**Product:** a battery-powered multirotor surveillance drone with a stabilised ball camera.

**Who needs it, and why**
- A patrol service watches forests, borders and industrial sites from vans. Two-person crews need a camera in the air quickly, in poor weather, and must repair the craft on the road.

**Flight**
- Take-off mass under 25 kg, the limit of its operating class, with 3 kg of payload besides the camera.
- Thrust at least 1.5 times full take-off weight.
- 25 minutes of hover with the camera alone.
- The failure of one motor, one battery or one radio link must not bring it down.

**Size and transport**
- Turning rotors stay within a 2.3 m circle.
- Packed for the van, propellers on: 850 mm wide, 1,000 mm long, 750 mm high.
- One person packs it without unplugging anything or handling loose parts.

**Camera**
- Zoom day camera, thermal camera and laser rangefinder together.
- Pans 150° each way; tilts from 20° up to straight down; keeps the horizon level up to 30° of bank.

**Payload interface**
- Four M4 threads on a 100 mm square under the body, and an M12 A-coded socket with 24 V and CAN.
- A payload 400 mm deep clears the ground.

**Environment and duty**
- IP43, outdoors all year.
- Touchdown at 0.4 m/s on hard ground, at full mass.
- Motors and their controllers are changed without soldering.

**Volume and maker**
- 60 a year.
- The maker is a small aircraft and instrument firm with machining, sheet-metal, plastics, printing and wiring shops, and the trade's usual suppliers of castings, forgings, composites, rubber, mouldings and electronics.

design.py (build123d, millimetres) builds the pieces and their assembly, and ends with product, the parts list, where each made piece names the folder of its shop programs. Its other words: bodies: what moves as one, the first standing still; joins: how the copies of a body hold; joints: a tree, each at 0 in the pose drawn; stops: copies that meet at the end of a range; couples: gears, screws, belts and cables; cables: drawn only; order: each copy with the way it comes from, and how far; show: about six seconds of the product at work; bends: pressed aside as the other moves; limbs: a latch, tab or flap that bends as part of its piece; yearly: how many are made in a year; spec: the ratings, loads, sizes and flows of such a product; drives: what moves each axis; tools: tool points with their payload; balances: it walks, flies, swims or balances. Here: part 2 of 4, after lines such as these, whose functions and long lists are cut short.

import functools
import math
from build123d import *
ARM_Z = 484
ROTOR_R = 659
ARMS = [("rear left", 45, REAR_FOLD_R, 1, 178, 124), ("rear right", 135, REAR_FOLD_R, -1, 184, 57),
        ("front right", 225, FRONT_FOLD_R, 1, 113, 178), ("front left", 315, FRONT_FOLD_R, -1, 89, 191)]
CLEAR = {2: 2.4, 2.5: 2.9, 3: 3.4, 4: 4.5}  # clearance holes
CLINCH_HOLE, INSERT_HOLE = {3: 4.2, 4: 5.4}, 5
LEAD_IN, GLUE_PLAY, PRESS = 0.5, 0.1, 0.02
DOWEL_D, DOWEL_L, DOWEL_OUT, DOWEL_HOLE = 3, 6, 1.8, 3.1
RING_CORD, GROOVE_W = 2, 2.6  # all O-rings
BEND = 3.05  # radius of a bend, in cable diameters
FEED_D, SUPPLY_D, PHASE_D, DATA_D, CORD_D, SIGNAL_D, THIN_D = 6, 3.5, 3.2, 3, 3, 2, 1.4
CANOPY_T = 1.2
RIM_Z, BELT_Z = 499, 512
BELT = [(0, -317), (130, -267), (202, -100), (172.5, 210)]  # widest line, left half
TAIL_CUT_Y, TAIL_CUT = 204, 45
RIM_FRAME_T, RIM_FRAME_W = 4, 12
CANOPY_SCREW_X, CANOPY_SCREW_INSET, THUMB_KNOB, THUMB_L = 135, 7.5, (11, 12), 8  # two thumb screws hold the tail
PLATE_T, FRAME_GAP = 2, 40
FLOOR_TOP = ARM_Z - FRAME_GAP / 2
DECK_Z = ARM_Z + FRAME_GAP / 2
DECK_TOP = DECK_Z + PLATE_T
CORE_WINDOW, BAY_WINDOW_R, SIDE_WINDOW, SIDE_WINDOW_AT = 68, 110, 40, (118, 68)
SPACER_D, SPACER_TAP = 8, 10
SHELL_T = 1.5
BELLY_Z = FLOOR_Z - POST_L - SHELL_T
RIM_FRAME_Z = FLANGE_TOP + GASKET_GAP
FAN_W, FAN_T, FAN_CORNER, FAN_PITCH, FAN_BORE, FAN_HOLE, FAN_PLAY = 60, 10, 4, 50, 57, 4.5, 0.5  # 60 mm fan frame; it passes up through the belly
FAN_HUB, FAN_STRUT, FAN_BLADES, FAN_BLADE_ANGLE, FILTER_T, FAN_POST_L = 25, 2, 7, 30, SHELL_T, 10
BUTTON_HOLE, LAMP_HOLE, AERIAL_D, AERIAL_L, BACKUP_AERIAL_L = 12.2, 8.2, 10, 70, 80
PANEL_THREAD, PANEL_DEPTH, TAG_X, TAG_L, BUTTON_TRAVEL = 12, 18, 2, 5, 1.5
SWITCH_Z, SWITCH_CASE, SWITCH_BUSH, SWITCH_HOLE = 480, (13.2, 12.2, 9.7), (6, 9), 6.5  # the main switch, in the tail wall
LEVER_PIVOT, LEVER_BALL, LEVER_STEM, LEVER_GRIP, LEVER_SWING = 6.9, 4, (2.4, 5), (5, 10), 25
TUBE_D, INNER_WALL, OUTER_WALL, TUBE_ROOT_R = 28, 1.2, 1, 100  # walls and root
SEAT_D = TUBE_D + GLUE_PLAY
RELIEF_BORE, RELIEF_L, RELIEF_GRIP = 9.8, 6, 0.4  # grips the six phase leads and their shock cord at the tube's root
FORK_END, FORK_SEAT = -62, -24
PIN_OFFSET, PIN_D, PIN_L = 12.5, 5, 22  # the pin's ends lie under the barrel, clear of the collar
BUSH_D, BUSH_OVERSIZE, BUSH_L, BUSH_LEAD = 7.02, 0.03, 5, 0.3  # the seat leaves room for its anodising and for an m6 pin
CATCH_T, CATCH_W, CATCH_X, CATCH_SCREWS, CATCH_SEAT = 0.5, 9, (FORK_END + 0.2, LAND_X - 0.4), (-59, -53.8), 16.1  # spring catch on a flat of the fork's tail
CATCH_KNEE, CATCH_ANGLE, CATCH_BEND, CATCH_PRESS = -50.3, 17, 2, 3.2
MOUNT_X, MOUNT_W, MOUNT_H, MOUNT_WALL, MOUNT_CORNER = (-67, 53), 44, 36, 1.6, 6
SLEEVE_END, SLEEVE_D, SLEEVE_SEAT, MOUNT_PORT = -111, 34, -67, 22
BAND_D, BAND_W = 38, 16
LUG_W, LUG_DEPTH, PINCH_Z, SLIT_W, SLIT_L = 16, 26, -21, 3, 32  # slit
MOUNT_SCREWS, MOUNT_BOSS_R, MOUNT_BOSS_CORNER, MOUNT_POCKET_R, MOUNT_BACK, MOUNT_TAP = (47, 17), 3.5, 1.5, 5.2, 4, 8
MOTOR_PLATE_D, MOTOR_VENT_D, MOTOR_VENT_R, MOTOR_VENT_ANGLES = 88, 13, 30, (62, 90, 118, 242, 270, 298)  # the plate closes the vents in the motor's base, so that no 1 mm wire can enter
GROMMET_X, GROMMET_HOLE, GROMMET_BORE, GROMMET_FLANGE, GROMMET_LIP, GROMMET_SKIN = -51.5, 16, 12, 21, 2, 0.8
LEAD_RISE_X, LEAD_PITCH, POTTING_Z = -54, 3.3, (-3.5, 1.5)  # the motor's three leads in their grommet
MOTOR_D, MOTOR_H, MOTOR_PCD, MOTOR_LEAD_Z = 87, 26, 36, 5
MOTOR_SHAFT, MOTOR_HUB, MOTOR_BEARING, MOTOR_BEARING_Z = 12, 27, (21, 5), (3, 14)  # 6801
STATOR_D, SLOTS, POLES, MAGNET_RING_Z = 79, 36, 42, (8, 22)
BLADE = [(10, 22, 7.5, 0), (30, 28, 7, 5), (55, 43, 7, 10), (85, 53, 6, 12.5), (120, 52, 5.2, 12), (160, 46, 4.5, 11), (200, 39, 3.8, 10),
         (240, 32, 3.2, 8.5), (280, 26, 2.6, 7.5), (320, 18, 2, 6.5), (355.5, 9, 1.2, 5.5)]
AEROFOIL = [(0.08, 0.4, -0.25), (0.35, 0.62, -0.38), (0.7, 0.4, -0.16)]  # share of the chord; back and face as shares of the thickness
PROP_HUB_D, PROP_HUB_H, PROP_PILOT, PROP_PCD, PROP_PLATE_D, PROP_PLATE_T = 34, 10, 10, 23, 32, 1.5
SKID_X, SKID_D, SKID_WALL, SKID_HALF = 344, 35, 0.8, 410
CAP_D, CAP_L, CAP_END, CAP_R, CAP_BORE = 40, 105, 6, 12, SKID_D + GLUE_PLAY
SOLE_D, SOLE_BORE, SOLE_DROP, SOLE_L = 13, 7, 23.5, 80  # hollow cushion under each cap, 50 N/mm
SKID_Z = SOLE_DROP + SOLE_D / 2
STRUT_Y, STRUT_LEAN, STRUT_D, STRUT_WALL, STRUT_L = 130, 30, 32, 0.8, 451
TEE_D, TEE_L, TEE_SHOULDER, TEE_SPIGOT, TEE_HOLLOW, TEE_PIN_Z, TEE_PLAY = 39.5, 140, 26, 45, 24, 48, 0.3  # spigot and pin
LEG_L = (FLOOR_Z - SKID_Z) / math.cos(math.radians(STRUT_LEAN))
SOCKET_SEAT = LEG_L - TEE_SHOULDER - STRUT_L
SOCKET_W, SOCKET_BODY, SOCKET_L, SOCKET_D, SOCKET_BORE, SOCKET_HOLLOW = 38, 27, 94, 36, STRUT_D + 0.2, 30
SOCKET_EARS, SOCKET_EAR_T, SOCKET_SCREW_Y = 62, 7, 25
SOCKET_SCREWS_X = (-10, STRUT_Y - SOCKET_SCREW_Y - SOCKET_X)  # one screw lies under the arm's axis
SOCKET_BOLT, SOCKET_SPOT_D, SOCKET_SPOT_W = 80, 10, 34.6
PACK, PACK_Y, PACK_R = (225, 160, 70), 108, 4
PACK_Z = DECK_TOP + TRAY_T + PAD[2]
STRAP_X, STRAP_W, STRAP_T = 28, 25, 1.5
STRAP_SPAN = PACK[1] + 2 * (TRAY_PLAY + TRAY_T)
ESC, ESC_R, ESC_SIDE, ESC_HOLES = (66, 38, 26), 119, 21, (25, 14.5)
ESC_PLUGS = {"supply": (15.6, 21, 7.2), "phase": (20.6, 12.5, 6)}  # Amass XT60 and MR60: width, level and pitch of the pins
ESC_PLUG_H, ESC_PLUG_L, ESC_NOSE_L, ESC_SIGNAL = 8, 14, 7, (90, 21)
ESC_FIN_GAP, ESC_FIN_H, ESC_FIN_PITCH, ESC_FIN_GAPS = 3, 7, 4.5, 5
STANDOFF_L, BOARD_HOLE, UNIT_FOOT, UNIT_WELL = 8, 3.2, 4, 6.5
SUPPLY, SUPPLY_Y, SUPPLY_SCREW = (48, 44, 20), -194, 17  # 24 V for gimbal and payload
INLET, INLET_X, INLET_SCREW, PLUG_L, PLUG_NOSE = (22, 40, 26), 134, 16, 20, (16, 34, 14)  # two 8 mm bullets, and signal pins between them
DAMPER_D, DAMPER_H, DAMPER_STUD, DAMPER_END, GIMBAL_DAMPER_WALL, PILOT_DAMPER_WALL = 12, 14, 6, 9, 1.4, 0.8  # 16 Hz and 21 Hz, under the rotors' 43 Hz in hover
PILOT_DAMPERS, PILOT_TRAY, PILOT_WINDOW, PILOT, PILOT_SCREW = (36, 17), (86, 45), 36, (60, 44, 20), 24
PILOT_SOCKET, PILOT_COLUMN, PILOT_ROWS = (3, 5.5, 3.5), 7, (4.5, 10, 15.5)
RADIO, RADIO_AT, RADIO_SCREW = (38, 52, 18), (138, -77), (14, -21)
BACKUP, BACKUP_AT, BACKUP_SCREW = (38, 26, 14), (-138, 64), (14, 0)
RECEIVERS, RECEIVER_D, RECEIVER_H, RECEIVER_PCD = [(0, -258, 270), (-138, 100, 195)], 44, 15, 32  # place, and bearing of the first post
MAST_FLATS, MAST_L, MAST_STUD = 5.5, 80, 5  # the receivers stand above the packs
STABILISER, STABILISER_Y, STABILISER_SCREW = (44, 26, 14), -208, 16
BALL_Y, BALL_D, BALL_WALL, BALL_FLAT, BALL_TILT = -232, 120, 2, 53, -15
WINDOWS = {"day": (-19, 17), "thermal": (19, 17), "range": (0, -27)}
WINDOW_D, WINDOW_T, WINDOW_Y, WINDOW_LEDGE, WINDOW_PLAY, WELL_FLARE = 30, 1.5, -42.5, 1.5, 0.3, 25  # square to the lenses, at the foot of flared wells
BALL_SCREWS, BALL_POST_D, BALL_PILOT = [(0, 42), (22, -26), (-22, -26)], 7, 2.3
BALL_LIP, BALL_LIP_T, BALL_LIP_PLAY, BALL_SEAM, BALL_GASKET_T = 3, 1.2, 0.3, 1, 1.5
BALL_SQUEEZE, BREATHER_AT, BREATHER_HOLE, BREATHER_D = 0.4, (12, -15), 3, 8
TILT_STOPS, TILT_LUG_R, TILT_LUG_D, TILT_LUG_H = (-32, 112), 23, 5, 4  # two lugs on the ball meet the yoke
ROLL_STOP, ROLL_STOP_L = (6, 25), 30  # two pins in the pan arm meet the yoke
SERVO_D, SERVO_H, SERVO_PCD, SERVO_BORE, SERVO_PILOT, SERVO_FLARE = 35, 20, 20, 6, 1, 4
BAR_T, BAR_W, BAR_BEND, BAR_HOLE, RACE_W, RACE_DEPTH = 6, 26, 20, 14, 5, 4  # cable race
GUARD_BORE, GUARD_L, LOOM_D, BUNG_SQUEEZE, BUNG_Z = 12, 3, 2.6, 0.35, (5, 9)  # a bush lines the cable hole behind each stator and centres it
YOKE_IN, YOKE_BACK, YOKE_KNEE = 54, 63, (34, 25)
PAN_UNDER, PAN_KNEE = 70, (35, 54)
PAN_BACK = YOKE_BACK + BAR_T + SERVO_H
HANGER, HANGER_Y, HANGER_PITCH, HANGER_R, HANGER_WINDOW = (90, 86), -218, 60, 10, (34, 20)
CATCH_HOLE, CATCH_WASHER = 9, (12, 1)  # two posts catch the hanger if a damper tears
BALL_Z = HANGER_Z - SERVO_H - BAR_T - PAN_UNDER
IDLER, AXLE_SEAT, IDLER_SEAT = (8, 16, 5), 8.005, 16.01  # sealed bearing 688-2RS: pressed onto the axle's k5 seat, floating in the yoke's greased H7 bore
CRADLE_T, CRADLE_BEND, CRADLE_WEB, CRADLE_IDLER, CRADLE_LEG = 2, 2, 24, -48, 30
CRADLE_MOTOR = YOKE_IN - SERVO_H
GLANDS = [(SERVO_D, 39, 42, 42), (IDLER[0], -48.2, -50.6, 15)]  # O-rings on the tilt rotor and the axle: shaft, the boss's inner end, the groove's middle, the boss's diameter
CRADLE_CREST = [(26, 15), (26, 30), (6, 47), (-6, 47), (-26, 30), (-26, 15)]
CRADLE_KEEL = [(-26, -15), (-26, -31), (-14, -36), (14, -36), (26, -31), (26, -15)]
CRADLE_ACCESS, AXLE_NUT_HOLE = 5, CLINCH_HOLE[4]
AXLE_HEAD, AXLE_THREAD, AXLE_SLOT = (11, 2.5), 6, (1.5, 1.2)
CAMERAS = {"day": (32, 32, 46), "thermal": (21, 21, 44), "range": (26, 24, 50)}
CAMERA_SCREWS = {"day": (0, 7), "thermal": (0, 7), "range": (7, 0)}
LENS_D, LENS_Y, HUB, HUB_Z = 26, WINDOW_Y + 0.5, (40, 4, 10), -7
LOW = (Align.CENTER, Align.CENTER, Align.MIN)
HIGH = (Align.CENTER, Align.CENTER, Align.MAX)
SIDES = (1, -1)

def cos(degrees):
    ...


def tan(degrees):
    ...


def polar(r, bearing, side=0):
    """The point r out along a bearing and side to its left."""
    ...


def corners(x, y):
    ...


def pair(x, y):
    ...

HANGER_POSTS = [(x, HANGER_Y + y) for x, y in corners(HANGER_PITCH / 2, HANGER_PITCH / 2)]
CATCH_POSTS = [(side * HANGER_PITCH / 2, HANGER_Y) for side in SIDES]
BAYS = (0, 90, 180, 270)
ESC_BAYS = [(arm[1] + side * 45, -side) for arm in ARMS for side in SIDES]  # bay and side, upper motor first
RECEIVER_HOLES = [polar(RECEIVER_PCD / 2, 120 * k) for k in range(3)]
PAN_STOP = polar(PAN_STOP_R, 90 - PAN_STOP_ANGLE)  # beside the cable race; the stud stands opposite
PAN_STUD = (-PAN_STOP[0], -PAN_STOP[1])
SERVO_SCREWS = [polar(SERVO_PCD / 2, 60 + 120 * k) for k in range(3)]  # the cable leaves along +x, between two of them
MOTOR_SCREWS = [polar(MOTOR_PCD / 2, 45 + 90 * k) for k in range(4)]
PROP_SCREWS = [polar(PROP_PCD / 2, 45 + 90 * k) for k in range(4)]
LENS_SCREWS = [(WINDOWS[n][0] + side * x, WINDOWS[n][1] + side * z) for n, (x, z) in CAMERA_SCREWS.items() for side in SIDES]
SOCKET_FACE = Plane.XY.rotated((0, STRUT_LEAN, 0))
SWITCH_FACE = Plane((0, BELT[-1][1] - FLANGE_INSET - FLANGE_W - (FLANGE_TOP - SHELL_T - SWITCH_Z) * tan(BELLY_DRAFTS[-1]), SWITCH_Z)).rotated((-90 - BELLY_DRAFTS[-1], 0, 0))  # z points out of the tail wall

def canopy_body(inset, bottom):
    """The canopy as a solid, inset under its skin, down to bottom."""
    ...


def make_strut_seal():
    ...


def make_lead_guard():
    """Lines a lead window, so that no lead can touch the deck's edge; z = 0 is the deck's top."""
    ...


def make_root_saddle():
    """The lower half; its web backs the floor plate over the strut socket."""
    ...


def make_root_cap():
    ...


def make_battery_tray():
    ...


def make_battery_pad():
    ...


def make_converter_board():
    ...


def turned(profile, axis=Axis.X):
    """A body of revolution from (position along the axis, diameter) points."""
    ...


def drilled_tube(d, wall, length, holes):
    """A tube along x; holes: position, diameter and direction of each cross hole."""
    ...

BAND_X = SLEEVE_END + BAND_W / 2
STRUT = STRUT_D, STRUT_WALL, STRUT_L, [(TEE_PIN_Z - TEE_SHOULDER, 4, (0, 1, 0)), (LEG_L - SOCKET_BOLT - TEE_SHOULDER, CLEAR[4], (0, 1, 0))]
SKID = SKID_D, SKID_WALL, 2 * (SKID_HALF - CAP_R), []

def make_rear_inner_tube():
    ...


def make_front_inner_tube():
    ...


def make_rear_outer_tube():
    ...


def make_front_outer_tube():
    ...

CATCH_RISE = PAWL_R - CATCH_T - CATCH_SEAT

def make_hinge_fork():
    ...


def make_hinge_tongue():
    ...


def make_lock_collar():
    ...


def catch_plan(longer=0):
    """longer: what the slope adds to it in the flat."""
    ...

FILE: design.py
def make_collar_catch():
    """Its foot lies on z = 0; x is the fork's."""
    low, high = CATCH_T / 2, CATCH_T / 2 + CATCH_RISE
    with BuildPart() as catch:
        with BuildSketch(Plane.XZ):
            with BuildLine():
                FilletPolyline((FORK_END - 1, low), (CATCH_KNEE, low), (CATCH_KNEE + CATCH_RISE / tan(CATCH_ANGLE), high), (0, high), radius=CATCH_BEND + low)
                offset(amount=low)
            make_face()
        extrude(amount=CATCH_W, both=True)
        extrude(catch_plan(), 2 * high, both=True, mode=Mode.INTERSECT)
    return catch.part


def mount_plan():
    with BuildSketch() as plan, Locations((sum(MOUNT_X) / 2, 0)):
        Rectangle(MOUNT_X[1] - MOUNT_X[0], MOUNT_W)
        fillet(plan.vertices().group_by(Axis.X)[-1], MOUNT_CORNER / 2)
        chamfer(plan.vertices().group_by(Axis.X)[0], MOUNT_CORNER / 2)
    return plan.sketch


def mount_pocket():
    x, y = MOUNT_SCREWS
    wall, boss, near, far = MOUNT_W / 2 - MOUNT_WALL, y - MOUNT_BOSS_R, x - MOUNT_BOSS_R, x + MOUNT_BOSS_R
    half = [(MOUNT_X[1] - MOUNT_WALL, boss), (near, boss), (near, wall), (-near, wall), (-near, boss), (-far, boss), (-far, wall), (MOUNT_X[0] + MOUNT_BACK, wall)]
    with BuildSketch() as pocket:
        Polygon(*half, *[(u, -v) for u, v in reversed(half)], align=None)
        fillet(pocket.vertices().filter_by(lambda v: abs(v.Y) > wall - 0.01 or v.X > far), MOUNT_POCKET_R)
        fillet(pocket.vertices().filter_by(lambda v: abs(abs(v.Y) - boss) < 0.01 and min(abs(v.X - u) for u in (near, -near, -far)) < 0.01), MOUNT_BOSS_CORNER)
    return pocket.sketch


def band_section():
    with BuildSketch() as band:
        Circle(BAND_D / 2)
        Rectangle(LUG_W, LUG_DEPTH, align=(Align.CENTER, Align.MAX))
        fillet(band.vertices().filter_by(lambda v: abs(abs(v.X) - LUG_W / 2) < 0.01 and v.Y > 1 - LUG_DEPTH), 3.5)
        fillet(band.vertices().group_by(Axis.Y)[0], 1)
    return band.sketch


def make_motor_mount():
    with BuildPart() as mount:
        with BuildSketch():
            add(mount_plan())
            add(mount_pocket(), mode=Mode.SUBTRACT)
        extrude(amount=MOUNT_H / 2, both=True)
        with BuildSketch(Plane.YZ.offset(SLEEVE_END)):
            Circle(SLEEVE_D / 2)
        extrude(amount=MOUNT_X[0] - SLEEVE_END)
        with BuildSketch(Plane.YZ.offset(SLEEVE_END)):
            add(band_section())
        extrude(amount=BAND_W)
        add(turned([(SLEEVE_END, 0), (SLEEVE_END, SEAT_D + 2 * LEAD_IN), (SLEEVE_END + LEAD_IN, SEAT_D), (SLEEVE_SEAT, SEAT_D), (SLEEVE_SEAT, MOUNT_PORT), (GROMMET_X, MOUNT_PORT), (GROMMET_X, 0)]), mode=Mode.SUBTRACT)
        with BuildSketch(), Locations((SLEEVE_END, 0)):  # slit
            SlotOverall(2 * SLIT_L, SLIT_W)
        extrude(amount=-LUG_DEPTH, mode=Mode.SUBTRACT)
        with Locations(Plane((BAND_X, 0, PINCH_Z), z_dir=(0, -1, 0))):  # pinch screw, M4 in the far jaw
            Cylinder(CLEAR[4] / 2, BAND_D, align=LOW, mode=Mode.SUBTRACT)
            Cylinder(2, BAND_D, align=HIGH, mode=Mode.SUBTRACT)
            with Locations((0, 0, LUG_W / 2)):
                Cylinder(4, BAND_D, align=LOW, mode=Mode.SUBTRACT)
        with Locations((BAND_X, 0)):
            Cylinder(2, BAND_D, align=LOW, mode=Mode.SUBTRACT)  # M4 locating screw
        with Locations(*[(x, y, side * MOUNT_H / 2) for x, y in corners(*MOUNT_SCREWS) for side in SIDES]):
            Cylinder(1.5, 2 * MOUNT_TAP, mode=Mode.SUBTRACT)  # M3
    return mount.part


def make_motor_plate():
    with BuildPart() as plate:
        with BuildSketch() as plan:
            add(mount_plan())
            Circle(MOTOR_PLATE_D / 2)
            fillet(plan.vertices().filter_by(lambda v: abs(abs(v.Y) - MOUNT_W / 2) < 0.01 and abs(v.X) < MOTOR_PLATE_D / 2), MOUNT_CORNER)
            for points, d in (([(GROMMET_X, 0)], GROMMET_HOLE), (MOTOR_SCREWS, CLEAR[4]), (corners(*MOUNT_SCREWS), CLEAR[3])):
                with Locations(*points):
                    Circle(d / 2, mode=Mode.SUBTRACT)
        extrude(amount=PLATE_T)
    return plate.part


def make_propeller_plate():
    with BuildPart() as plate:
        with BuildSketch():
            Circle(PROP_PLATE_D / 2)
            Circle(PROP_PILOT / 2, mode=Mode.SUBTRACT)
            with Locations(*PROP_SCREWS):
                Circle(CLEAR[3] / 2, mode=Mode.SUBTRACT)
        extrude(amount=PROP_PLATE_T)
    return plate.part


# ---- Landing gear
def make_strut():
    return drilled_tube(*STRUT)


def make_skid():
    return drilled_tube(*SKID)


def make_strut_socket():
    """The strut leaves along -z; the flange lies on SOCKET_FACE."""
    with BuildPart() as socket:
        with Locations((0, 0, -SOCKET_BODY)):
            Box(SOCKET_W, SOCKET_EARS, 2 * SOCKET_BODY, align=LOW)
        split(bisect_by=SOCKET_FACE, keep=Keep.BOTTOM)
        with Locations(*[SOCKET_FACE.location * Pos(0, side * (SOCKET_W + SOCKET_EARS) / 2, -SOCKET_EAR_T) for side in SIDES]):
            Box(2 * SOCKET_W, SOCKET_EARS, SOCKET_W, align=HIGH, mode=Mode.SUBTRACT)
        with Locations((0, 0, -SOCKET_L)):
            Cylinder(SOCKET_D / 2, SOCKET_L - SOCKET_BODY, align=LOW)
        add(turned([(-SOCKET_L, 0), (-SOCKET_L, SOCKET_BORE + 2 * LEAD_IN), (LEAD_IN - SOCKET_L, SOCKET_BORE), (-SOCKET_SEAT, SOCKET_BORE), (-SOCKET_SEAT, SOCKET_HOLLOW),
                    (SOCKET_BODY, SOCKET_HOLLOW), (SOCKET_BODY, 0)], Axis.Z), mode=Mode.SUBTRACT)
        with Locations(*[SOCKET_FACE.location * Pos(x, side * SOCKET_SCREW_Y) for x in SOCKET_SCREWS_X for side in SIDES]):
            Cylinder(CLEAR[4] / 2, 3 * SOCKET_EAR_T, mode=Mode.SUBTRACT)
        with Locations(*[SOCKET_FACE.location * Pos(*p) for p in pair(0, SOCKET_SCREW_Y)]):
            Cylinder((DOWEL_D - PRESS) / 2, 3 * SOCKET_EAR_T, mode=Mode.SUBTRACT)
        for side in SIDES:  # cross bolt, with spot faces
            with Locations(Plane((0, 0, -SOCKET_BOLT), z_dir=(0, side, 0))):
                Cylinder(CLEAR[4] / 2, SOCKET_D, align=LOW, mode=Mode.SUBTRACT)
                with Locations((0, 0, SOCKET_SPOT_W / 2)):
                    Cylinder(SOCKET_SPOT_D / 2, SOCKET_D, align=LOW, mode=Mode.SUBTRACT)
    return socket.part


def make_skid_tee():
    top, spigot = TEE_SHOULDER + TEE_SPIGOT, STRUT_D - 2 * STRUT_WALL - TEE_PLAY
    with BuildPart() as tee:
        Cylinder(TEE_D / 2, TEE_L, rotation=(90, 0, 0))
        chamfer(tee.edges().filter_by(GeomType.CIRCLE), 1)
        add(turned([(0, 0), (0, STRUT_D), (TEE_SHOULDER, STRUT_D), (TEE_SHOULDER, spigot), (top - 1, spigot), (top, spigot - 2), (top, 0)], Axis.Z))
        Cylinder((SKID_D + TEE_PLAY) / 2, TEE_L, rotation=(90, 0, 0), mode=Mode.SUBTRACT)
        Cylinder(TEE_HOLLOW / 2, top, align=LOW, mode=Mode.SUBTRACT)
        with Locations((0, 0, TEE_PIN_Z)):
            Cylinder(CLEAR[4] / 2, STRUT_D, rotation=(90, 0, 0), mode=Mode.SUBTRACT)
    return tee.part


def make_skid_cap():
    with BuildPart() as cap:
        Cylinder(CAP_D / 2, CAP_L, align=LOW)
        fillet(cap.edges().sort_by(Axis.Z)[-1], CAP_R)
        with BuildSketch(), Locations((-SOLE_DROP, 0)):
            Circle(SOLE_D / 2)
        extrude(amount=SOLE_L)
        with BuildSketch(), Locations((-SOLE_DROP, 0)):
            Circle(SOLE_BORE / 2)
        extrude(amount=SOLE_L, mode=Mode.SUBTRACT)
        add(turned([(0, 0), (0, CAP_BORE), (CAP_L - CAP_R, CAP_BORE), (CAP_L - CAP_R, CAP_BORE - 4), (CAP_L - CAP_END, CAP_BORE - 10), (CAP_L - CAP_END, 0)], Axis.Z), mode=Mode.SUBTRACT)
    return cap.part


# ---- Gimbal
def make_gimbal_hanger():
    with BuildPart() as plate:
        with BuildSketch():
            with Locations((0, HANGER_Y - BALL_Y)):
                RectangleRounded(*HANGER, HANGER_R)
            with Locations((0, HANGER_Y - BALL_Y + HANGER_PITCH / 2 - HANGER_WINDOW[1] / 2)):
                RectangleRounded(*HANGER_WINDOW, 5, mode=Mode.SUBTRACT)
            Circle(BAR_HOLE / 2, mode=Mode.SUBTRACT)
            for points, d in ((HANGER_POSTS, CLEAR[3]), (CATCH_POSTS, CATCH_HOLE)):
                with Locations(*[(x, y - BALL_Y) for x, y in points]):
                    Circle(d / 2, mode=Mode.SUBTRACT)
            with Locations(PAN_STUD):
                Circle(DOWEL_D / 2, mode=Mode.SUBTRACT)
            with Locations(*[(-y, x) for x, y in SERVO_SCREWS]):
                Circle(CLEAR[2.5] / 2, mode=Mode.SUBTRACT)
        extrude(amount=PLATE_T)
    return plate.part


def bar_band(inner, start, end):
    """The strip between start and end outside a bar's inner face, in plan; inner runs anticlockwise about the ball."""
    points = [Vector(*p) for p in inner]
    normals = [Vector(b.Y - a.Y, a.X - b.X).normalized() for a, b in zip(points, points[1:])]
    with BuildSketch() as band:
        with BuildLine():
            ends = []
            for away in (start, end):
                line = [p + (m + n) * (away / (1 + m.dot(n))) for p, m, n in zip(points, normals[:1] + normals, normals + normals[-1:])]
                FilletPolyline(*line, radius=BAR_BEND + away)
                ends.append((line[0], line[-1]))
            for a, b in zip(*ends):
                Line(a, b)
        make_face()
    return band.sketch


# The bars' inner faces. The pan arm is drawn lying down: its x is the craft's y, its y the craft's z.
YOKE_LINE = [(YOKE_IN, -BAR_W / 2), (YOKE_IN, YOKE_KNEE[0]), (YOKE_KNEE[1], YOKE_BACK), (-YOKE_KNEE[1], YOKE_BACK), (-YOKE_IN, YOKE_KNEE[0]), (-YOKE_IN, -BAR_W / 2)]
PAN_LINE = [(PAN_BACK, -BAR_W / 2), (PAN_BACK, PAN_KNEE[0]), (PAN_KNEE[1], PAN_UNDER), (-BAR_W / 2, PAN_UNDER)]
SIDE_HUB = Plane((0, 0, 0), x_dir=(0, 1, 0), z_dir=(1, 0, 0))
BACK_HUB = Plane((0, 0, 0), x_dir=(1, 0, 0), z_dir=(0, 1, 0))


def hub_holes():
    with BuildSketch() as holes:
        Circle(BAR_HOLE / 2)
        with Locations(*SERVO_SCREWS):
            Circle(CLEAR[2.5] / 2)
    return holes.sketch


def round_end():
    """What is cut off a bar's end to leave it round about a hub."""
    with BuildSketch() as waste:
        Rectangle(BAR_W, 2 * BAR_W, align=(Align.MAX, Align.CENTER))
        Circle(BAR_W / 2, mode=Mode.SUBTRACT)
    return waste.sketch


def gimbal_bar(line, reach):
    """A bar with its cable race along the outside, and a motor hub on +x and on +y."""
    with BuildPart() as race:
        extrude(bar_band(line, BAR_T - RACE_DEPTH, BAR_T + 1), RACE_W / 2, both=True)
        Box(2 * reach, 2 * reach, BAR_W, align=(Align.MIN, Align.MIN, Align.CENTER), mode=Mode.INTERSECT)
    with BuildPart() as bar:
        extrude(bar_band(line, 0, BAR_T), BAR_W / 2, both=True)
        add(race.part, mode=Mode.SUBTRACT)
        for hub in (SIDE_HUB, BACK_HUB):
            with BuildSketch(hub):
                add(hub_holes())
            extrude(amount=reach, mode=Mode.SUBTRACT)
    return bar.part


def make_roll_yoke():
    outside = YOKE_IN + BAR_T
    with BuildPart() as yoke:
        add(gimbal_bar(YOKE_LINE, YOKE_BACK + 2 * BAR_T))
        with BuildSketch(SIDE_HUB):
            add(round_end())
        extrude(amount=outside, both=True, mode=Mode.SUBTRACT)
        add(turned([(-outside, 0), (-outside, IDLER[1] + 0.6), (0.3 - outside, IDLER_SEAT), (0, IDLER_SEAT), (0, 0)]), mode=Mode.SUBTRACT)
    return yoke.part


STOP_HOLES = [[(ROLL_STOP[1], side * ROLL_STOP[0]) for side in SIDES], [(PAN_STOP[1], -PAN_STOP[0])]]  # about the roll hub and the pan hub


def make_pan_arm():
    with BuildPart() as arm:
        add(gimbal_bar(PAN_LINE, PAN_BACK + 2 * BAR_T))
        for hub, stops in zip((SIDE_HUB, BACK_HUB), STOP_HOLES):
            with BuildSketch(hub):
                add(round_end())
                with Locations(*stops):
                    Circle((DOWEL_D - PRESS) / 2)
            extrude(amount=PAN_BACK + BAR_T, mode=Mode.SUBTRACT)
    return arm.part


def make_camera_cradle():
    t, left, right = CRADLE_T, CRADLE_IDLER, CRADLE_MOTOR
    with BuildPart() as cradle:
        with BuildSketch(), Locations(((left + right) / 2, CRADLE_WEB)):
            with Locations((0, t)):
                RectangleRounded(right - left, BALL_D, CRADLE_BEND + t, align=(Align.CENTER, Align.MAX))
            RectangleRounded(right - left - 2 * t, BALL_D, CRADLE_BEND, align=(Align.CENTER, Align.MAX), mode=Mode.SUBTRACT)
        extrude(amount=CRADLE_LEG / 2, both=True)
        with BuildSketch(SIDE_HUB):
            Circle(CRADLE_LEG / 2)
            Rectangle(BALL_D, CRADLE_LEG, align=(Align.MIN, Align.CENTER))
        extrude(amount=BALL_D, both=True, mode=Mode.INTERSECT)
        with BuildSketch(Plane.XZ.offset(-CRADLE_WEB)):
            Polygon(*CRADLE_CREST, *CRADLE_KEEL, align=None)
        extrude(amount=-t)
        with BuildSketch(Plane.XZ.offset(-CRADLE_WEB)):
            with Locations(*LENS_SCREWS):
                Circle(CLEAR[2] / 2)
            with Locations(*BALL_SCREWS):
                Circle(CLEAR[3] / 2)
        extrude(amount=-t, mode=Mode.SUBTRACT)
        with BuildSketch(SIDE_HUB):
            add(hub_holes())
        extrude(amount=right, mode=Mode.SUBTRACT)
        with BuildSketch(SIDE_HUB):
            Circle(AXLE_NUT_HOLE / 2)
            with Locations(*SERVO_SCREWS):  # the driver reaches the motor's screws through these
                Circle(CRADLE_ACCESS / 2)
        extrude(amount=left, mode=Mode.SUBTRACT)
    return cradle.part


@functools.cache
def ball_body(inset):
    with BuildPart() as ball:
        Sphere(BALL_D / 2 - inset, rotation=(0, 90, 0))
        Box(2 * (BALL_FLAT - inset), BALL_D, BALL_D, mode=Mode.INTERSECT)
    return ball.part


def groove_d(shaft):
    return shaft + 2 * (RING_CORD - BALL_SQUEEZE)


def ball_openings():
    """The ways for the tilt motor and the axle, each with its O-ring's groove."""
    with BuildPart() as openings:
        for shaft, end, groove, _ in GLANDS:
            add(turned([(end, 0), (end, shaft + 2), (math.copysign(BALL_D, end), shaft + 2), (math.copysign(BALL_D, end), 0)]))
            with Locations((groove, 0)):
                Cylinder(groove_d(shaft) / 2, GROOVE_W, rotation=(0, 90, 0))
    return openings.part


def ball_glands(play=0):
    with BuildPart() as glands:
        for _, end, _, boss in GLANDS:
            wall = math.copysign(BALL_FLAT - BALL_WALL / 2, end)
            add(turned([(end, 0), (end, boss + 2 * play), (wall, boss + 2 * play), (wall, 0)]))
    return glands.part


def ball_shell():
    """Both halves in one, with the lugs that end the tilt."""
    reach = math.degrees(math.asin((BAR_W + TILT_LUG_D) / 2 / TILT_LUG_R))
    with BuildPart() as shell:
        add(ball_body(0))
        add(ball_body(BALL_WALL), mode=Mode.SUBTRACT)
        add(ball_glands())
        with BuildSketch(SIDE_HUB.offset(-BALL_FLAT)), Locations(*[polar(TILT_LUG_R, side * reach - stop) for side, stop in zip(SIDES, TILT_STOPS)]):
            Circle(TILT_LUG_D / 2)
        extrude(amount=-TILT_LUG_H)
    return shell.part


def window_at(name):
    """The window's inner face; z looks forward."""
    return Plane.XZ.offset(-WINDOW_Y).location * Pos(*WINDOWS[name])


def window_well(wall, start):
    """From start behind a window's seat out past the ball's skin, with that wall round it."""
    d, depth = WINDOW_D + WINDOW_PLAY + 2 * wall, BALL_D / 2 + WINDOW_Y
    return turned([(-start, 0), (-start, d), (WINDOW_T, d), (WINDOW_T + depth, d + 2 * depth * tan(WELL_FLARE)), (WINDOW_T + depth, 0)], Axis.Z)


def make_ball_front():
    seats = [window_at(name) for name in WINDOWS]
    with BuildPart() as inside:
        with BuildSketch(Plane.XZ.offset(-CRADLE_WEB)), Locations(*BALL_SCREWS):
            Circle(BALL_POST_D / 2)
        extrude(amount=BALL_D)
        with Locations(*seats):
            add(window_well(BALL_WALL, WINDOW_LEDGE))
        add(ball_body(BALL_WALL / 2), mode=Mode.INTERSECT)
    with BuildPart() as lip:
        Box(BALL_D, BALL_LIP, BALL_D, align=(Align.CENTER, Align.MAX, Align.CENTER))
        add(ball_body(BALL_WALL / 2), mode=Mode.INTERSECT)
        add(ball_body(BALL_WALL + BALL_LIP_PLAY))
        Box(BALL_D, 2 * BALL_LIP, BALL_D, mode=Mode.INTERSECT)
        add(ball_body(BALL_WALL + BALL_LIP_PLAY + BALL_LIP_T), mode=Mode.SUBTRACT)
        add(ball_glands(BALL_LIP_PLAY), mode=Mode.SUBTRACT)
    with BuildPart() as half:
        add(ball_shell())
        split(bisect_by=Plane.XZ, keep=Keep.TOP)
        add(lip.part)
        add(inside.part)
        add(ball_openings(), mode=Mode.SUBTRACT)
        with Locations(*seats):
            Cylinder((WINDOW_D + WINDOW_PLAY) / 2 + BALL_WALL, 2 * WINDOW_LEDGE)  # bezel
            add(window_well(0, 0), mode=Mode.SUBTRACT)
            Cylinder(WINDOW_D / 2 - WINDOW_LEDGE, 10, mode=Mode.SUBTRACT)
        with BuildSketch(Plane.XZ.offset(-CRADLE_WEB)), Locations(*BALL_SCREWS):
            Circle(BALL_PILOT / 2)
        extrude(amount=11, mode=Mode.SUBTRACT)
    return half.part


def make_ball_rear():
    seat = CRADLE_WEB + CRADLE_T
    with BuildPart() as wells:
        with BuildSketch(Plane.XZ.offset(-seat)), Locations(*BALL_SCREWS):
            Circle(BALL_POST_D / 2 + BALL_LIP_T)
        extrude(amount=-BALL_D / 2)
        add(ball_body(BALL_WALL / 2), mode=Mode.INTERSECT)
    with BuildPart() as half:
        add(ball_shell())
        split(bisect_by=Plane.XZ.offset(-BALL_SEAM), keep=Keep.BOTTOM)
        add(wells.part)
        add(ball_openings(), mode=Mode.SUBTRACT)
        with BuildSketch(SIDE_HUB.offset(-BALL_FLAT)), Locations(BREATHER_AT):
            Circle(BREATHER_HOLE / 2)
        extrude(amount=BALL_WALL, mode=Mode.SUBTRACT)
        for start, d in ((seat, CLEAR[3]), (seat + BALL_WALL, BALL_POST_D)):
            with BuildSketch(Plane.XZ.offset(-start)), Locations(*BALL_SCREWS):
                Circle(d / 2)
            extrude(amount=-BALL_D / 2, mode=Mode.SUBTRACT)
    return half.part


def make_ball_gasket():
    """Seals the seam from one O-ring to the other; its y is the ball's z."""
    rim = section(Plane.XZ.to_local_coords(ball_shell()), Plane.XY)
    with BuildPart() as gasket:
        with BuildSketch():
            add(rim)
            split(bisect_by=Plane.XZ, keep=Keep.BOTTOM)
            for shaft, end, *_ in GLANDS:
                with Locations((math.copysign(BALL_FLAT, end), 0)):
                    Rectangle(2 * (BALL_FLAT - abs(end)) + 2, groove_d(shaft) - BALL_SQUEEZE, mode=Mode.SUBTRACT)
        extrude(amount=BALL_GASKET_T, dir=(0, 0, 1))
    return gasket.part


# The bearing is pressed up to the axle's head on the bench; the chamfer under the head clears its outer ring.
AXLE_L = YOKE_IN + BAR_T + CRADLE_IDLER
AXLE_PROFILE = [(-AXLE_L - AXLE_THREAD, 3), (LEAD_IN - AXLE_L - AXLE_THREAD, 4), (-AXLE_L - 1.5, 4), (-AXLE_L - 1.5, 3), (-AXLE_L, 3), (-AXLE_L, IDLER[0] - 0.6), (0.3 - AXLE_L, AXLE_SEAT), (0, AXLE_SEAT),
                (0, AXLE_HEAD[0] - 2 * LEAD_IN), (LEAD_IN, AXLE_HEAD[0]), (AXLE_HEAD[1] - LEAD_IN, AXLE_HEAD[0]), (AXLE_HEAD[1], AXLE_HEAD[0] - 2 * LEAD_IN)]


def make_tilt_axle():
    with BuildPart() as axle:
        add(turned([(AXLE_PROFILE[0][0], 0), *AXLE_PROFILE, (AXLE_HEAD[1], 0)], Axis.Z))
        with Locations((0, 0, AXLE_HEAD[1])):
            Box(2 * AXLE_HEAD[0], AXLE_SLOT[0], 2 * AXLE_SLOT[1], mode=Mode.SUBTRACT)
    return axle.part


# ---- Bought units
def ring(outside, bore, height, z=0):
    with BuildPart() as part:
        with BuildSketch(Plane.XY.offset(z)):
            Circle(outside / 2)
            if bore:
                Circle(bore / 2, mode=Mode.SUBTRACT)
        extrude(amount=height)
    return part.part


def make_motor_base():
    outside, width = MOTOR_BEARING
    low, high = MOTOR_BEARING_Z
    rim = MAGNET_RING_Z[0] - 0.7
    with BuildPart() as base:
        add(turned([(0, outside), (0, MOTOR_D - 7), (2.2, MOTOR_D - 7), (3.5, MOTOR_D), (rim, MOTOR_D), (rim, MOTOR_D - 4), (2, MOTOR_D - 12), (2, MOTOR_PCD + 8), (6.5, MOTOR_PCD + 8),
                    (6.5, MOTOR_HUB), (high + width, MOTOR_HUB), (high + width, outside), (high, outside), (high, outside - 2), (low + width, outside - 2), (low + width, outside)], Axis.Z))
        with Locations(*MOTOR_SCREWS):
            Cylinder(2, 20, mode=Mode.SUBTRACT)
        with Locations(*[polar(MOTOR_VENT_R, a) for a in MOTOR_VENT_ANGLES]):
            Cylinder(MOTOR_VENT_D / 2, 6, mode=Mode.SUBTRACT)
    return base.part


def make_motor_stator():
    with BuildPart() as stator:
        with BuildSketch(Plane.XY.offset(10)):
            Circle(STATOR_D / 2)
            with PolarLocations(STATOR_D / 2, SLOTS):
                Rectangle(18, 1.2, mode=Mode.SUBTRACT)
            with PolarLocations(21, 6):
                Circle(5.5, mode=Mode.SUBTRACT)
            Circle(MOTOR_HUB / 2, mode=Mode.SUBTRACT)
        extrude(amount=9)
    return stator.part


def make_motor_bearing():
    return ring(MOTOR_BEARING[0], MOTOR_SHAFT + 0.04, MOTOR_BEARING[1])


def make_motor_bell():
    under = MAGNET_RING_Z[1]
    with BuildPart() as bell:
        add(turned([(0.8, 0), (0.8, MOTOR_SHAFT + 3), (MOTOR_BEARING_Z[0] - 0.05, MOTOR_SHAFT + 3), (MOTOR_BEARING_Z[0] - 0.05, MOTOR_SHAFT), (19.05, MOTOR_SHAFT), (19.05, MOTOR_SHAFT + 3), (20, MOTOR_SHAFT + 3),
                    (20, PROP_HUB_D), (MOTOR_H - 1.5, PROP_HUB_D + 6), (under, MOTOR_D - 5), (under, MOTOR_D), (under + 1, MOTOR_D), (MOTOR_H, PROP_HUB_D + 2), (MOTOR_H, PROP_PILOT - 0.05),
                    (MOTOR_H + 4, PROP_PILOT - 0.05), (MOTOR_H + 4.5, PROP_PILOT - 1), (MOTOR_H + 4.5, 0)], Axis.Z))
        with Locations(*[(x, y, MOTOR_H) for x, y in PROP_SCREWS]):
            Cylinder(1.5, 14, mode=Mode.SUBTRACT)
    return bell.part


def make_motor_magnet_ring():
    low, high = MAGNET_RING_Z
    with BuildPart() as rotor:
        with BuildSketch(Plane.XY.offset(low)):
            Circle(MOTOR_D / 2)
            Circle(STATOR_D / 2 + 0.4, mode=Mode.SUBTRACT)
            with PolarLocations(STATOR_D / 2, POLES):
                Rectangle(5, 1, mode=Mode.SUBTRACT)
        extrude(amount=high - low)
    return rotor.part


def propeller(hand):
    """hand 1 lifts when it turns anticlockwise, seen from above."""
    with BuildPart() as blade:
        for r, chord, thick, angle in BLADE:
            with BuildSketch(Plane.YZ.offset(r).rotated((hand * angle, 0, 0))):
                with BuildLine():
                    for skin in (1, 2):
                        Spline(*[(hand * (0.45 - s) * chord, t * thick) for s, t in [(0, 0), *[(row[0], row[skin]) for row in AEROFOIL], (1, 0)]])
                make_face()
        loft()
    with BuildPart() as prop:
        with BuildSketch():
            Circle(PROP_HUB_D / 2)
            Circle(PROP_PILOT / 2, mode=Mode.SUBTRACT)
            with Locations(*PROP_SCREWS):
                Circle(BOARD_HOLE / 2, mode=Mode.SUBTRACT)
        extrude(amount=PROP_HUB_H / 2, both=True)
        with PolarLocations(0, 2):
            add(blade.part)
    return prop.part


def make_propeller_ccw():
    return propeller(1)


def make_propeller_cw():
    return propeller(-1)


def make_gimbal_stator():
    """It carries the hollow shaft; the rotor turns on it in two sealed bearings."""
    with BuildPart() as stator:
        add(turned([(SERVO_PILOT, 8), (SERVO_PILOT, BAR_HOLE), (0, BAR_HOLE), (0, SERVO_D - 1), (0.5, SERVO_D), (7, SERVO_D), (7, 28), (13.5, 28), (13.5, 10.4), (SERVO_FLARE, 10.4), (SERVO_FLARE, 8),
                    (SERVO_H - SERVO_FLARE, 8), (SERVO_H - SERVO_FLARE, SERVO_BORE), (SERVO_FLARE, SERVO_BORE)], Axis.Z))
        with Locations(*SERVO_SCREWS):
            Cylinder(1.25, 10, mode=Mode.SUBTRACT)
    return stator.part

def make_gimbal_rotor():
    with BuildPart() as rotor:
        add(turned([(SERVO_FLARE + 0.05, 8.1), (SERVO_FLARE + 0.05, 10), (14, 10), (14, 28.6), (7.4, 28.6), (7.4, SERVO_D), (SERVO_H - 0.5, SERVO_D), (SERVO_H, SERVO_D - 1),
                    (SERVO_H, BAR_HOLE - 0.1), (SERVO_H + SERVO_PILOT, BAR_HOLE - 0.1), (SERVO_H + SERVO_PILOT, GUARD_BORE), (SERVO_H - SERVO_FLARE, 8.1)], Axis.Z))
        with Locations(*[(x, y, SERVO_H) for x, y in SERVO_SCREWS]):
            Cylinder(1.25, 10, mode=Mode.SUBTRACT)
    return rotor.part


def case(size, holes=(), d=3, radius=3):
    """A closed unit on z = 0 with tapped holes underneath."""
    with BuildPart() as unit:
        Box(*size, align=LOW)
        fillet(unit.edges().filter_by(Axis.Z), radius)
        for hole in holes:
            with Locations(hole):
                Cylinder(d / 2, 6, align=LOW, mode=Mode.SUBTRACT)
    return unit.part


def welled_case(size, holes, radius=3):
    """A closed unit on z = 0 that is screwed down from above, through wells."""
    with BuildPart() as unit:
        add(case(size, radius=radius))
        with Locations(*[(x, y, size[2]) for x, y in holes]):
            CounterBoreHole(CLEAR[3] / 2, UNIT_WELL / 2, size[2] - UNIT_FOOT)
    return unit.part


def keyed(width, height, cut, grow):
    """A plug's nose: two cut corners key it."""
    with BuildSketch() as nose:
        Rectangle(width + 2 * grow, height + 2 * grow)
        chamfer(nose.vertices().group_by(Axis.Y)[0], cut)
    return nose.sketch


def esc_nose(name, grow):
    return keyed(ESC_PLUG_H - 2, ESC_PLUGS[name][0] - 2, 1.5, grow)


def esc_socket(name):
    """On the controller's inner end; z points out of it."""
    return Plane((-ESC[0] / 2, 0, ESC_PLUGS[name][1]), x_dir=(0, 0, 1), z_dir=(-1, 0, 0))


def make_speed_controller():
    """Its fins point down, into the fan's air, and are open at both ends."""
    with BuildPart() as esc:
        add(welled_case(ESC, corners(*ESC_HOLES), 1))
        with GridLocations(0, ESC_FIN_PITCH, 1, ESC_FIN_GAPS):
            Box(ESC[0], ESC_FIN_GAP, ESC_FIN_H, align=LOW, mode=Mode.SUBTRACT)
        for name in ESC_PLUGS:
            with BuildSketch(esc_socket(name)):
                add(esc_nose(name, 0))
            extrude(amount=-ESC_NOSE_L, mode=Mode.SUBTRACT)
    return esc.part


def esc_plug(name):
    with BuildPart() as plug:
        add(case((ESC_PLUG_H, ESC_PLUGS[name][0], ESC_PLUG_L), radius=1))
        extrude(esc_nose(name, PRESS), -ESC_NOSE_L)
    return plug.part


def fan_plan(hole):
    with BuildSketch() as plan:
        RectangleRounded(FAN_W, FAN_W, FAN_CORNER)
        with Locations(*corners(FAN_PITCH / 2, FAN_PITCH / 2)):
            Circle(hole / 2, mode=Mode.SUBTRACT)
    return plan.sketch


def make_fan_frame():
    """It blows along +z."""
    with BuildPart() as frame:
        extrude(fan_plan(FAN_HOLE), FAN_T)
        Hole(FAN_BORE / 2)
        with BuildSketch(Plane.XY.offset(FAN_T)):
            Circle(FAN_HUB / 2)
            with PolarLocations(0, 3):
                Rectangle(FAN_BORE / 2 + 1, 2 * FAN_STRUT, align=(Align.MIN, Align.CENTER))
        extrude(amount=-FAN_STRUT)
    return frame.part


def make_fan_rotor():
    low, high = 0.5, FAN_T - FAN_STRUT - 0.1
    with BuildPart() as rotor:
        with Locations((0, 0, (low + high) / 2)):
            with PolarLocations((FAN_HUB + FAN_BORE) / 4 - 1, FAN_BLADES):
                Box((FAN_BORE - FAN_HUB) / 2 + 2, 10, 1, rotation=(-FAN_BLADE_ANGLE, 0, 0))
            Cylinder(FAN_BORE / 2 - 0.8, high - low, mode=Mode.INTERSECT)
            Cylinder(FAN_HUB / 2, high - low)
    return rotor.part


def make_fan_filter():
    """The weave isn't drawn"""
    with BuildPart() as screen:
        extrude(fan_plan(CLEAR[3]), FILTER_T)
    return screen.part


def make_battery():
    with BuildPart() as pack:
        Box(*PACK, align=LOW)
        fillet(pack.edges(), PACK_R)
    return pack.part


def make_battery_strap():
    top = PACK_Z + PACK[2] - DECK_Z
    with BuildPart() as strap:
        for grow, mode in ((STRAP_T, Mode.ADD), (0, Mode.SUBTRACT)):
            with BuildSketch(Plane.YZ) as loop, Locations((0, -grow)):
                Rectangle(STRAP_SPAN + 2 * grow, top + 2 * grow, align=(Align.CENTER, Align.MIN))
                fillet(loop.vertices().group_by(Axis.Y)[-1], PACK_R + grow)
            extrude(amount=STRAP_W / 2, both=True, mode=mode)
    return strap.part


def plug_nose(grow):
    return keyed(*PLUG_NOSE[:2], 4, grow)


def make_battery_inlet():
    with BuildPart() as inlet:
        add(case(INLET))
        with BuildSketch():
            SlotCenterToCenter(2 * INLET_SCREW, 8)
            with Locations(*pair(INLET_SCREW, 0)):
                Circle(CLEAR[3] / 2, mode=Mode.SUBTRACT)
        extrude(amount=UNIT_FOOT)
        with BuildSketch(Plane.XY.offset(INLET[2])):
            add(plug_nose(0))
        extrude(amount=-PLUG_NOSE[2], mode=Mode.SUBTRACT)
    return inlet.part


def make_battery_plug():
    with BuildPart() as plug:
        add(case((*INLET[:2], PLUG_L)))
        extrude(plug_nose(PRESS), -PLUG_NOSE[2])
    return plug.part


def make_flight_controller():
    """Its keyed sockets look out of both ends, toward the lead windows."""
    with BuildPart() as pilot:
        add(case(PILOT, pair(PILOT_SCREW, PILOT_DAMPERS[1])))
        with Locations(*[(side * (PILOT[0] - PILOT_SOCKET[0]) / 2, 0, z) for side in SIDES for z in PILOT_ROWS]), GridLocations(0, PILOT_COLUMN, 1, 5):
            Box(*PILOT_SOCKET, mode=Mode.SUBTRACT)
    return pilot.part


def make_gimbal_controller():
    return welled_case(STABILISER, pair(STABILISER_SCREW, 0))


def make_radio():
    return welled_case(RADIO, pair(*RADIO_SCREW))


def make_backup_radio():
    return welled_case(BACKUP, pair(*BACKUP_SCREW))


def make_payload_supply():
    return welled_case(SUPPLY, pair(SUPPLY_SCREW, 0))


def aerial(length):
    """Hangs from a panel on z = 0 by its hollow stud."""
    return turned([(-length, 0), (-length, AERIAL_D - 4), (2 - length, AERIAL_D - 2), (-12, AERIAL_D), (-10, AERIAL_D + 3), (0, AERIAL_D + 3), (0, 8), (PANEL_THREAD, 8), (PANEL_THREAD, 0)], Axis.Z)


def make_payload_outlet():
    """M12, A-coded, IEC 61076-2-101."""
    return turned([(-2, 0), (-2, 8.2), (-12, 8.2), (-12, 14), (-11, 15), (0, 15), (0, 12), (PANEL_THREAD, 12), (PANEL_THREAD, 10), (PANEL_DEPTH, 10), (PANEL_DEPTH, 0)], Axis.Z)


def make_satellite_receiver():
    with BuildPart() as puck:
        Cylinder(RECEIVER_D / 2, RECEIVER_H, align=LOW)
        fillet(puck.edges().sort_by(Axis.Z)[-1], 5)
        with Locations(*RECEIVER_HOLES):
            Cylinder(1.5, 6, align=LOW, mode=Mode.SUBTRACT)
    return puck.part


def make_receiver_post():
    with BuildPart() as post:
        with BuildSketch():
            RegularPolygon(MAST_FLATS / 2, 6, major_radius=False)
        extrude(amount=MAST_L)
        Cylinder(1.5, MAST_L + MAST_STUD, align=LOW)
        Cylinder(1.5, SPACER_TAP, align=LOW, mode=Mode.SUBTRACT)
    return post.part


def camera(name):
    """Stands on its back, looking along +z."""
    with BuildPart() as unit:
        add(case(CAMERAS[name], pair(*CAMERA_SCREWS[name]), 2, 2))
        with Locations((0, 0, CAMERAS[name][2])):
            Cylinder(LENS_D / 2, CRADLE_WEB - LENS_Y - CAMERAS[name][2], align=LOW)
        chamfer(unit.edges().sort_by(Axis.Z)[-1], 1)
    return unit.part


def make_day_camera():
    return camera("day")


def make_thermal_camera():
    return camera("thermal")


def make_rangefinder():
    return camera("range")


def damper(wall):
    """A hollow bellows between two inserts: stud down from z = 0, tapped hole on top."""
    low, high = 2, DAMPER_H - 5
    belly = (low + high) / 2
    return turned([(-DAMPER_STUD, 0), (-DAMPER_STUD, 3), (0, 3), (0, DAMPER_END), (low, DAMPER_END), (belly, DAMPER_D), (high, DAMPER_END), (DAMPER_H, DAMPER_END), (DAMPER_H, 3),
                   (high, 3), (high, DAMPER_END - 2 * wall), (belly, DAMPER_D - 2 * wall), (low, DAMPER_END - 2 * wall), (low, 0)], Axis.Z)


def grommet(panel, pierced=0):
    """Hangs from z = 0 in a panel. A blind one has a skin underneath, pierced for one cable."""
    with BuildPart() as part:
        with Locations((0, 0, GROMMET_LIP / 2), (0, 0, -panel - GROMMET_LIP / 2)):
            Cylinder(GROMMET_FLANGE / 2, GROMMET_LIP)
        fillet(part.edges(), 0.4 * GROMMET_LIP)
        Cylinder(GROMMET_HOLE / 2, panel, align=HIGH)
        Hole(GROMMET_BORE / 2)
        fillet(part.edges().filter_by(GeomType.CIRCLE).filter_by(lambda e: abs(e.radius - GROMMET_BORE / 2) < 0.01), 0.2 * GROMMET_LIP)
        if pierced:
            add(ring(GROMMET_HOLE, pierced, GROMMET_SKIN, -panel - GROMMET_LIP))
    return part.part


def make_lead_potting():
    """Fills a motor's grommet round its three leads, where they turn toward the motor."""
    low, high = POTTING_Z
    bend = BEND * PHASE_D
    with BuildPart() as potting:
        add(ring(GROMMET_BORE, 0, high - low, low))
        with Locations((LEAD_RISE_X - GROMMET_X + bend, 0, MOTOR_LEAD_Z - bend)), GridLocations(0, LEAD_PITCH, 1, 3):
            Torus(bend, PHASE_D / 2, rotation=(90, 0, 0), mode=Mode.SUBTRACT)
    return potting.part


def cable_bush(hole, bore, length):
    """Bonded in a hole of that size, with eased lips."""
    return turned([(0, hole - GLUE_PLAY), (length, hole - GLUE_PLAY), (length, bore + 2 * LEAD_IN), (length - LEAD_IN, bore), (LEAD_IN, bore), (0, bore + 2 * LEAD_IN)], Axis.Z)


def make_tail_bead():
    """Bonds and seals the tail panel's lower edge to the rim frame."""
    half, y = (size - CANOPY_T for size in BELT[-1])
    levels = (RIM_FRAME_Z, RIM_FRAME_Z + RIM_FRAME_T)
    with BuildPart() as bead:
        with BuildSketch(Plane.YZ):
            Polygon(*[(TAIL_CUT_Y + (z - RIM_Z) / tan(TAIL_CUT), z) for z in levels], *[(y, z) for z in levels[::-1]], align=None)
        extrude(amount=half, both=True)
        add(canopy_body(CANOPY_T, RIM_Z - 5), mode=Mode.INTERSECT)
    return bead.part


def make_tube_grommet():
    plug, flange = TUBE_D - 2 * INNER_WALL + RELIEF_GRIP, TUBE_D - 1
    return turned([(-2, RELIEF_BORE), (-2, flange), (0, flange), (0, plug), (RELIEF_L - 1, plug), (RELIEF_L, plug - 2), (RELIEF_L, RELIEF_BORE)])


def panel_unit(barrel, head, recess):
    """A button or lamp behind a panel on z = 0, with two solder tags."""
    with BuildPart() as part:
        add(turned([(recess, 0), (recess, barrel - 2.8), (-1.5, barrel - 2.8), (-1.5, head - 1.6), (-0.7, head), (0, head), (0, barrel), (PANEL_THREAD, barrel), (PANEL_THREAD, barrel - 2),
                    (PANEL_DEPTH, barrel - 2), (PANEL_DEPTH, 0)], Axis.Z))
        with Locations(*[(x, y, PANEL_DEPTH) for x, y in pair(TAG_X, 0)]):
            Box(0.5, 2.2, TAG_L, align=LOW)
    return part.part


def make_main_switch():
    """Its bush passes out through a panel on z = 0; two solder tags for each pole."""
    d, length = SWITCH_BUSH
    throat = LEVER_STEM[0] / cos(LEVER_SWING / 2) + PRESS
    with BuildPart() as switch:
        Box(*SWITCH_CASE, align=HIGH)
        Cylinder(d / 2, length, align=LOW)
        with Locations(*[(x, y, -SWITCH_CASE[2]) for x, y in corners(TAG_X, TAG_X)]):
            Box(2.2, 0.5, TAG_L, align=HIGH)
        with Locations((0, 0, LEVER_PIVOT)):
            Sphere(LEVER_BALL / 2 + PRESS, mode=Mode.SUBTRACT)
            Cone(throat / 2, throat / 2 + length * tan(LEVER_SWING / 2), length, align=LOW, mode=Mode.SUBTRACT)
    return switch.part


def make_switch_lever():
    """About its pivot. The sprung grip must be pulled out of its notch before the lever will move; that isn't drawn"""
    (stem, neck), (d, length) = LEVER_STEM, LEVER_GRIP
    with BuildPart() as lever:
        Sphere(LEVER_BALL / 2)
        add(turned([(0, 0), (0, stem), (neck, stem), (neck, d), (neck + length - 1, d), (neck + length, d - 2), (neck + length, 0)], Axis.Z))
    return lever.part


# ---- Standard parts
def screw(d, length, head, height, key, button=False):
    with BuildPart() as part:
        crown = [(height * 0.15, head), (height * 0.6, head * 0.8), (height, head * 0.45)] if button else [(height * 0.9, head), (height, head * 0.9)]
        add(turned([(-length, 0), (-length, d * 0.78), (0.12 * d - length, d), (0, d), (0, head), *crown, (height, 0)], Axis.Z))
        with BuildSketch(Plane.XY.offset(height)):
            RegularPolygon(key / 2, 6, major_radius=False)
        extrude(amount=-0.55 * height, mode=Mode.SUBTRACT)
    return part.part


def button_screw(d, length):
    return screw(d, length, *{2.5: (4.7, 1.4, 1.5), 3: (5.7, 1.65, 2), 4: (7.6, 2.2, 2.5)}[d], button=True)


def cap_screw(d, length):
    return screw(d, length, *{2: (3.8, 2, 1.5), 4: (7, 4, 3)}[d])


def set_screw(length):
    with BuildPart() as part:
        Cylinder(2, length, align=HIGH)
        with BuildSketch():
            RegularPolygon(1, 6, major_radius=False)
        extrude(amount=-1.5, mode=Mode.SUBTRACT)
    return part.part


def nut(d, flats, height, collar=0):
    with BuildPart() as part:
        with BuildSketch():
            RegularPolygon(flats / 2, 6, major_radius=False)
        extrude(amount=height)
        if collar:
            Cylinder(0.47 * flats, height + collar, align=LOW)
        Hole(d / 2)
    return part.part


def clinch_nut(d, body, height):
    return turned([(-0.9, d), (-0.9, CLINCH_HOLE[d]), (0, CLINCH_HOLE[d]), (0, body), (height, body), (height, d)], Axis.Z)


def o_ring(seat):
    with BuildPart() as part:
        Torus((seat + RING_CORD) / 2, RING_CORD / 2)
    return part.part


def dowel(d, length):
    return turned([(0, 0), (0, 0.8 * d), (0.1 * d, d), (length - 0.1 * d, d), (length, 0.8 * d), (length, 0)], Axis.Z)


def tapping_screw(d, length, head, height):
    return turned([(-length, 0), (0.8 * d - length, d), (0, d), (0, head), (0.58 * height, head), (height, 0.66 * head), (height, 0)], Axis.Z)


def make_hinge_bush():
    outside, half = BUSH_D + BUSH_OVERSIZE, BUSH_L / 2
    return turned([(-half, PIN_D + 0.04), (-half, outside - 2 * BUSH_LEAD), (BUSH_LEAD - half, outside), (half - BUSH_LEAD, outside), (half, outside - 2 * BUSH_LEAD), (half, PIN_D + 0.04)], Axis.Z)


def make_frame_spacer():
    return turned([(0, 4), (0, SPACER_D), (FRAME_GAP, SPACER_D), (FRAME_GAP, 4), (FRAME_GAP - SPACER_TAP, 4), (FRAME_GAP - SPACER_TAP, 3.3), (SPACER_TAP, 3.3), (SPACER_TAP, 4)], Axis.Z)


def make_thumb_screw():
    """Its knurl, and the sprung ferrule that keeps it in the flange, aren't drawn"""
    d, height = THUMB_KNOB
    return turned([(-THUMB_L, 0), (-THUMB_L, 3), (LEAD_IN - THUMB_L, 4), (0, 4), (0, d - 2), (2, d - 2), (3, d), (height - 1, d), (height, d - 2), (height, 0)], Axis.Z)


# ---- Places
UP, DOWN = Rot(0, 0, 0), Rot(180, 0, 0)
ARM_AT = [Pos(0, 0, ARM_Z) * Rot(0, 0, arm[1]) for arm in ARMS]
FOLD_AT = [at * Pos(arm[2], 0) * (DOWN if arm[3] > 0 else UP) for at, arm in zip(ARM_AT, ARMS)]  # y points the way the arm folds
MOUNT_AT = [at * Pos(ROTOR_R, 0) for at in ARM_AT]
PLATE_AT = [at * flip * Pos(0, 0, MOUNT_H / 2) for at in MOUNT_AT for flip in (UP, DOWN)]
MOTOR_AT = [at * Pos(0, 0, PLATE_T) for at in PLATE_AT]
ROTOR_AT = [MOTOR_AT[2 * k + n] * Rot(0, 0, side * (arm[4 + n] - arm[1])) for k, arm in enumerate(ARMS) for n, side in enumerate(SIDES)]
PROP_AT = [at * Pos(0, 0, MOTOR_H + PROP_HUB_H / 2) * (DOWN if k % 2 else UP) for k, at in enumerate(ROTOR_AT)]
SPINS = [arm[3] * side for arm in ARMS for side in SIDES]
LEG_AT = [Rot(0, 0, turn) * Pos(SKID_X, side * STRUT_Y, SKID_Z) * Rot(0, -STRUT_LEAN, 0) for turn in (0, 180) for side in SIDES]  # z runs up the strut
SKID_AT = [Pos(side * SKID_X, 0, SKID_Z) for side in SIDES]
TRAY_AT = [Rot(0, 0, turn) * Pos(0, PACK_Y, DECK_TOP) for turn in (0, 180)]
FLANK_AT = [Rot(0, 0, turn) for turn in (0, 180)]
GIMBAL = Pos(0, BALL_Y, BALL_Z)
BALL = GIMBAL * Rot(BALL_TILT, 0, 0)
PAN_ARM = GIMBAL * Plane.YZ.location
# z runs from each gimbal motor's stator face to its rotor face
SERVO_AT = [PAN_ARM * BACK_HUB.offset(PAN_UNDER + BAR_T + SERVO_H).location * DOWN, PAN_ARM * SIDE_HUB.offset(PAN_BACK).location * DOWN, GIMBAL * SIDE_HUB.offset(YOKE_IN).location * DOWN]
SERVO_ROTOR_AT = [SERVO_AT[0], GIMBAL * BACK_HUB.offset(PAN_BACK).location * DOWN, BALL * SIDE_HUB.offset(YOKE_IN).location * DOWN]
WEB = BALL * Plane.XZ.offset(-CRADLE_WEB).location  # z looks forward
IDLER_AT = Plane((0, 0, 0), z_dir=(-1, 0, 0)).location
SOCKET_AT = [at * Pos(0, 0, LEG_L) * SOCKET_FACE.location for at in LEG_AT]  # level, under the floor plate
FAN_AT = [Rot(0, 0, bay) * Pos(BAY_WINDOW_R, 0, BELLY_Z + SHELL_T) for bay in BAYS]
GUARD_AT = [at * Pos(0, 0, SERVO_PILOT - GUARD_L) for at in SERVO_AT]
ESC_AT = [Rot(0, 0, bay) * Pos(ESC_R, side * ESC_SIDE, FLOOR_TOP) for bay, side in ESC_BAYS]
SWITCH_AT = SWITCH_FACE.offset(-SHELL_T).location
ALONG_X, ALONG_Y = Rot(0, 90, 0), Rot(90, 0, 0)
CATCH_AT = [at * Pos(0, -CATCH_SEAT) * ALONG_Y for at in FOLD_AT]

if __name__ == "__main__":
    fork, tongue, collar, mount, motor_plate, prop_plate = make_hinge_fork(), make_hinge_tongue(), make_lock_collar(), make_motor_mount(), make_motor_plate(), make_propeller_plate()
    rear_inner, front_inner, rear_outer, front_outer = make_rear_inner_tube(), make_front_inner_tube(), make_rear_outer_tube(), make_front_outer_tube()
    base, stator, bearing, bell, magnets = make_motor_base(), make_motor_stator(), make_motor_bearing(), make_motor_bell(), make_motor_magnet_ring()
    ccw, cw, esc, gimbal_damper, pilot_damper = make_propeller_ccw(), make_propeller_cw(), make_speed_controller(), damper(GIMBAL_DAMPER_WALL), damper(PILOT_DAMPER_WALL)
    saddle, root_cap, strut_seal, tube_grommet = make_root_saddle(), make_root_cap(), make_strut_seal(), make_tube_grommet()
    socket, strut, tee, skid, cap = make_strut_socket(), make_strut(), make_skid_tee(), make_skid(), make_skid_cap()
    tray, pad, pack, strap, inlet, plug = make_battery_tray(), make_battery_pad(), make_battery(), make_battery_strap(), make_battery_inlet(), make_battery_plug()
    converter, receiver, servo_stator, servo_rotor = make_converter_board(), make_satellite_receiver(), make_gimbal_stator(), make_gimbal_rotor()
    fan_frame, fan_rotor, fan_filter, lead_guard, mast, ball_gasket = make_fan_frame(), make_fan_rotor(), make_fan_filter(), make_lead_guard(), make_receiver_post(), make_ball_gasket()
    m2x6, m4x14, m4x16, m4x40, m4x45, m4x50 = cap_screw(2, 6), *[cap_screw(4, length) for length in (14, 16, 40, 45, 50)]
    m25x4, m25x6, m25x10, m3x6, m3x8, m3x16, m4x8, m4x10 = (button_screw(*size) for size in ((2.5, 4), (2.5, 6), (2.5, 10), (3, 6), (3, 8), (3, 16), (4, 8), (4, 10)))
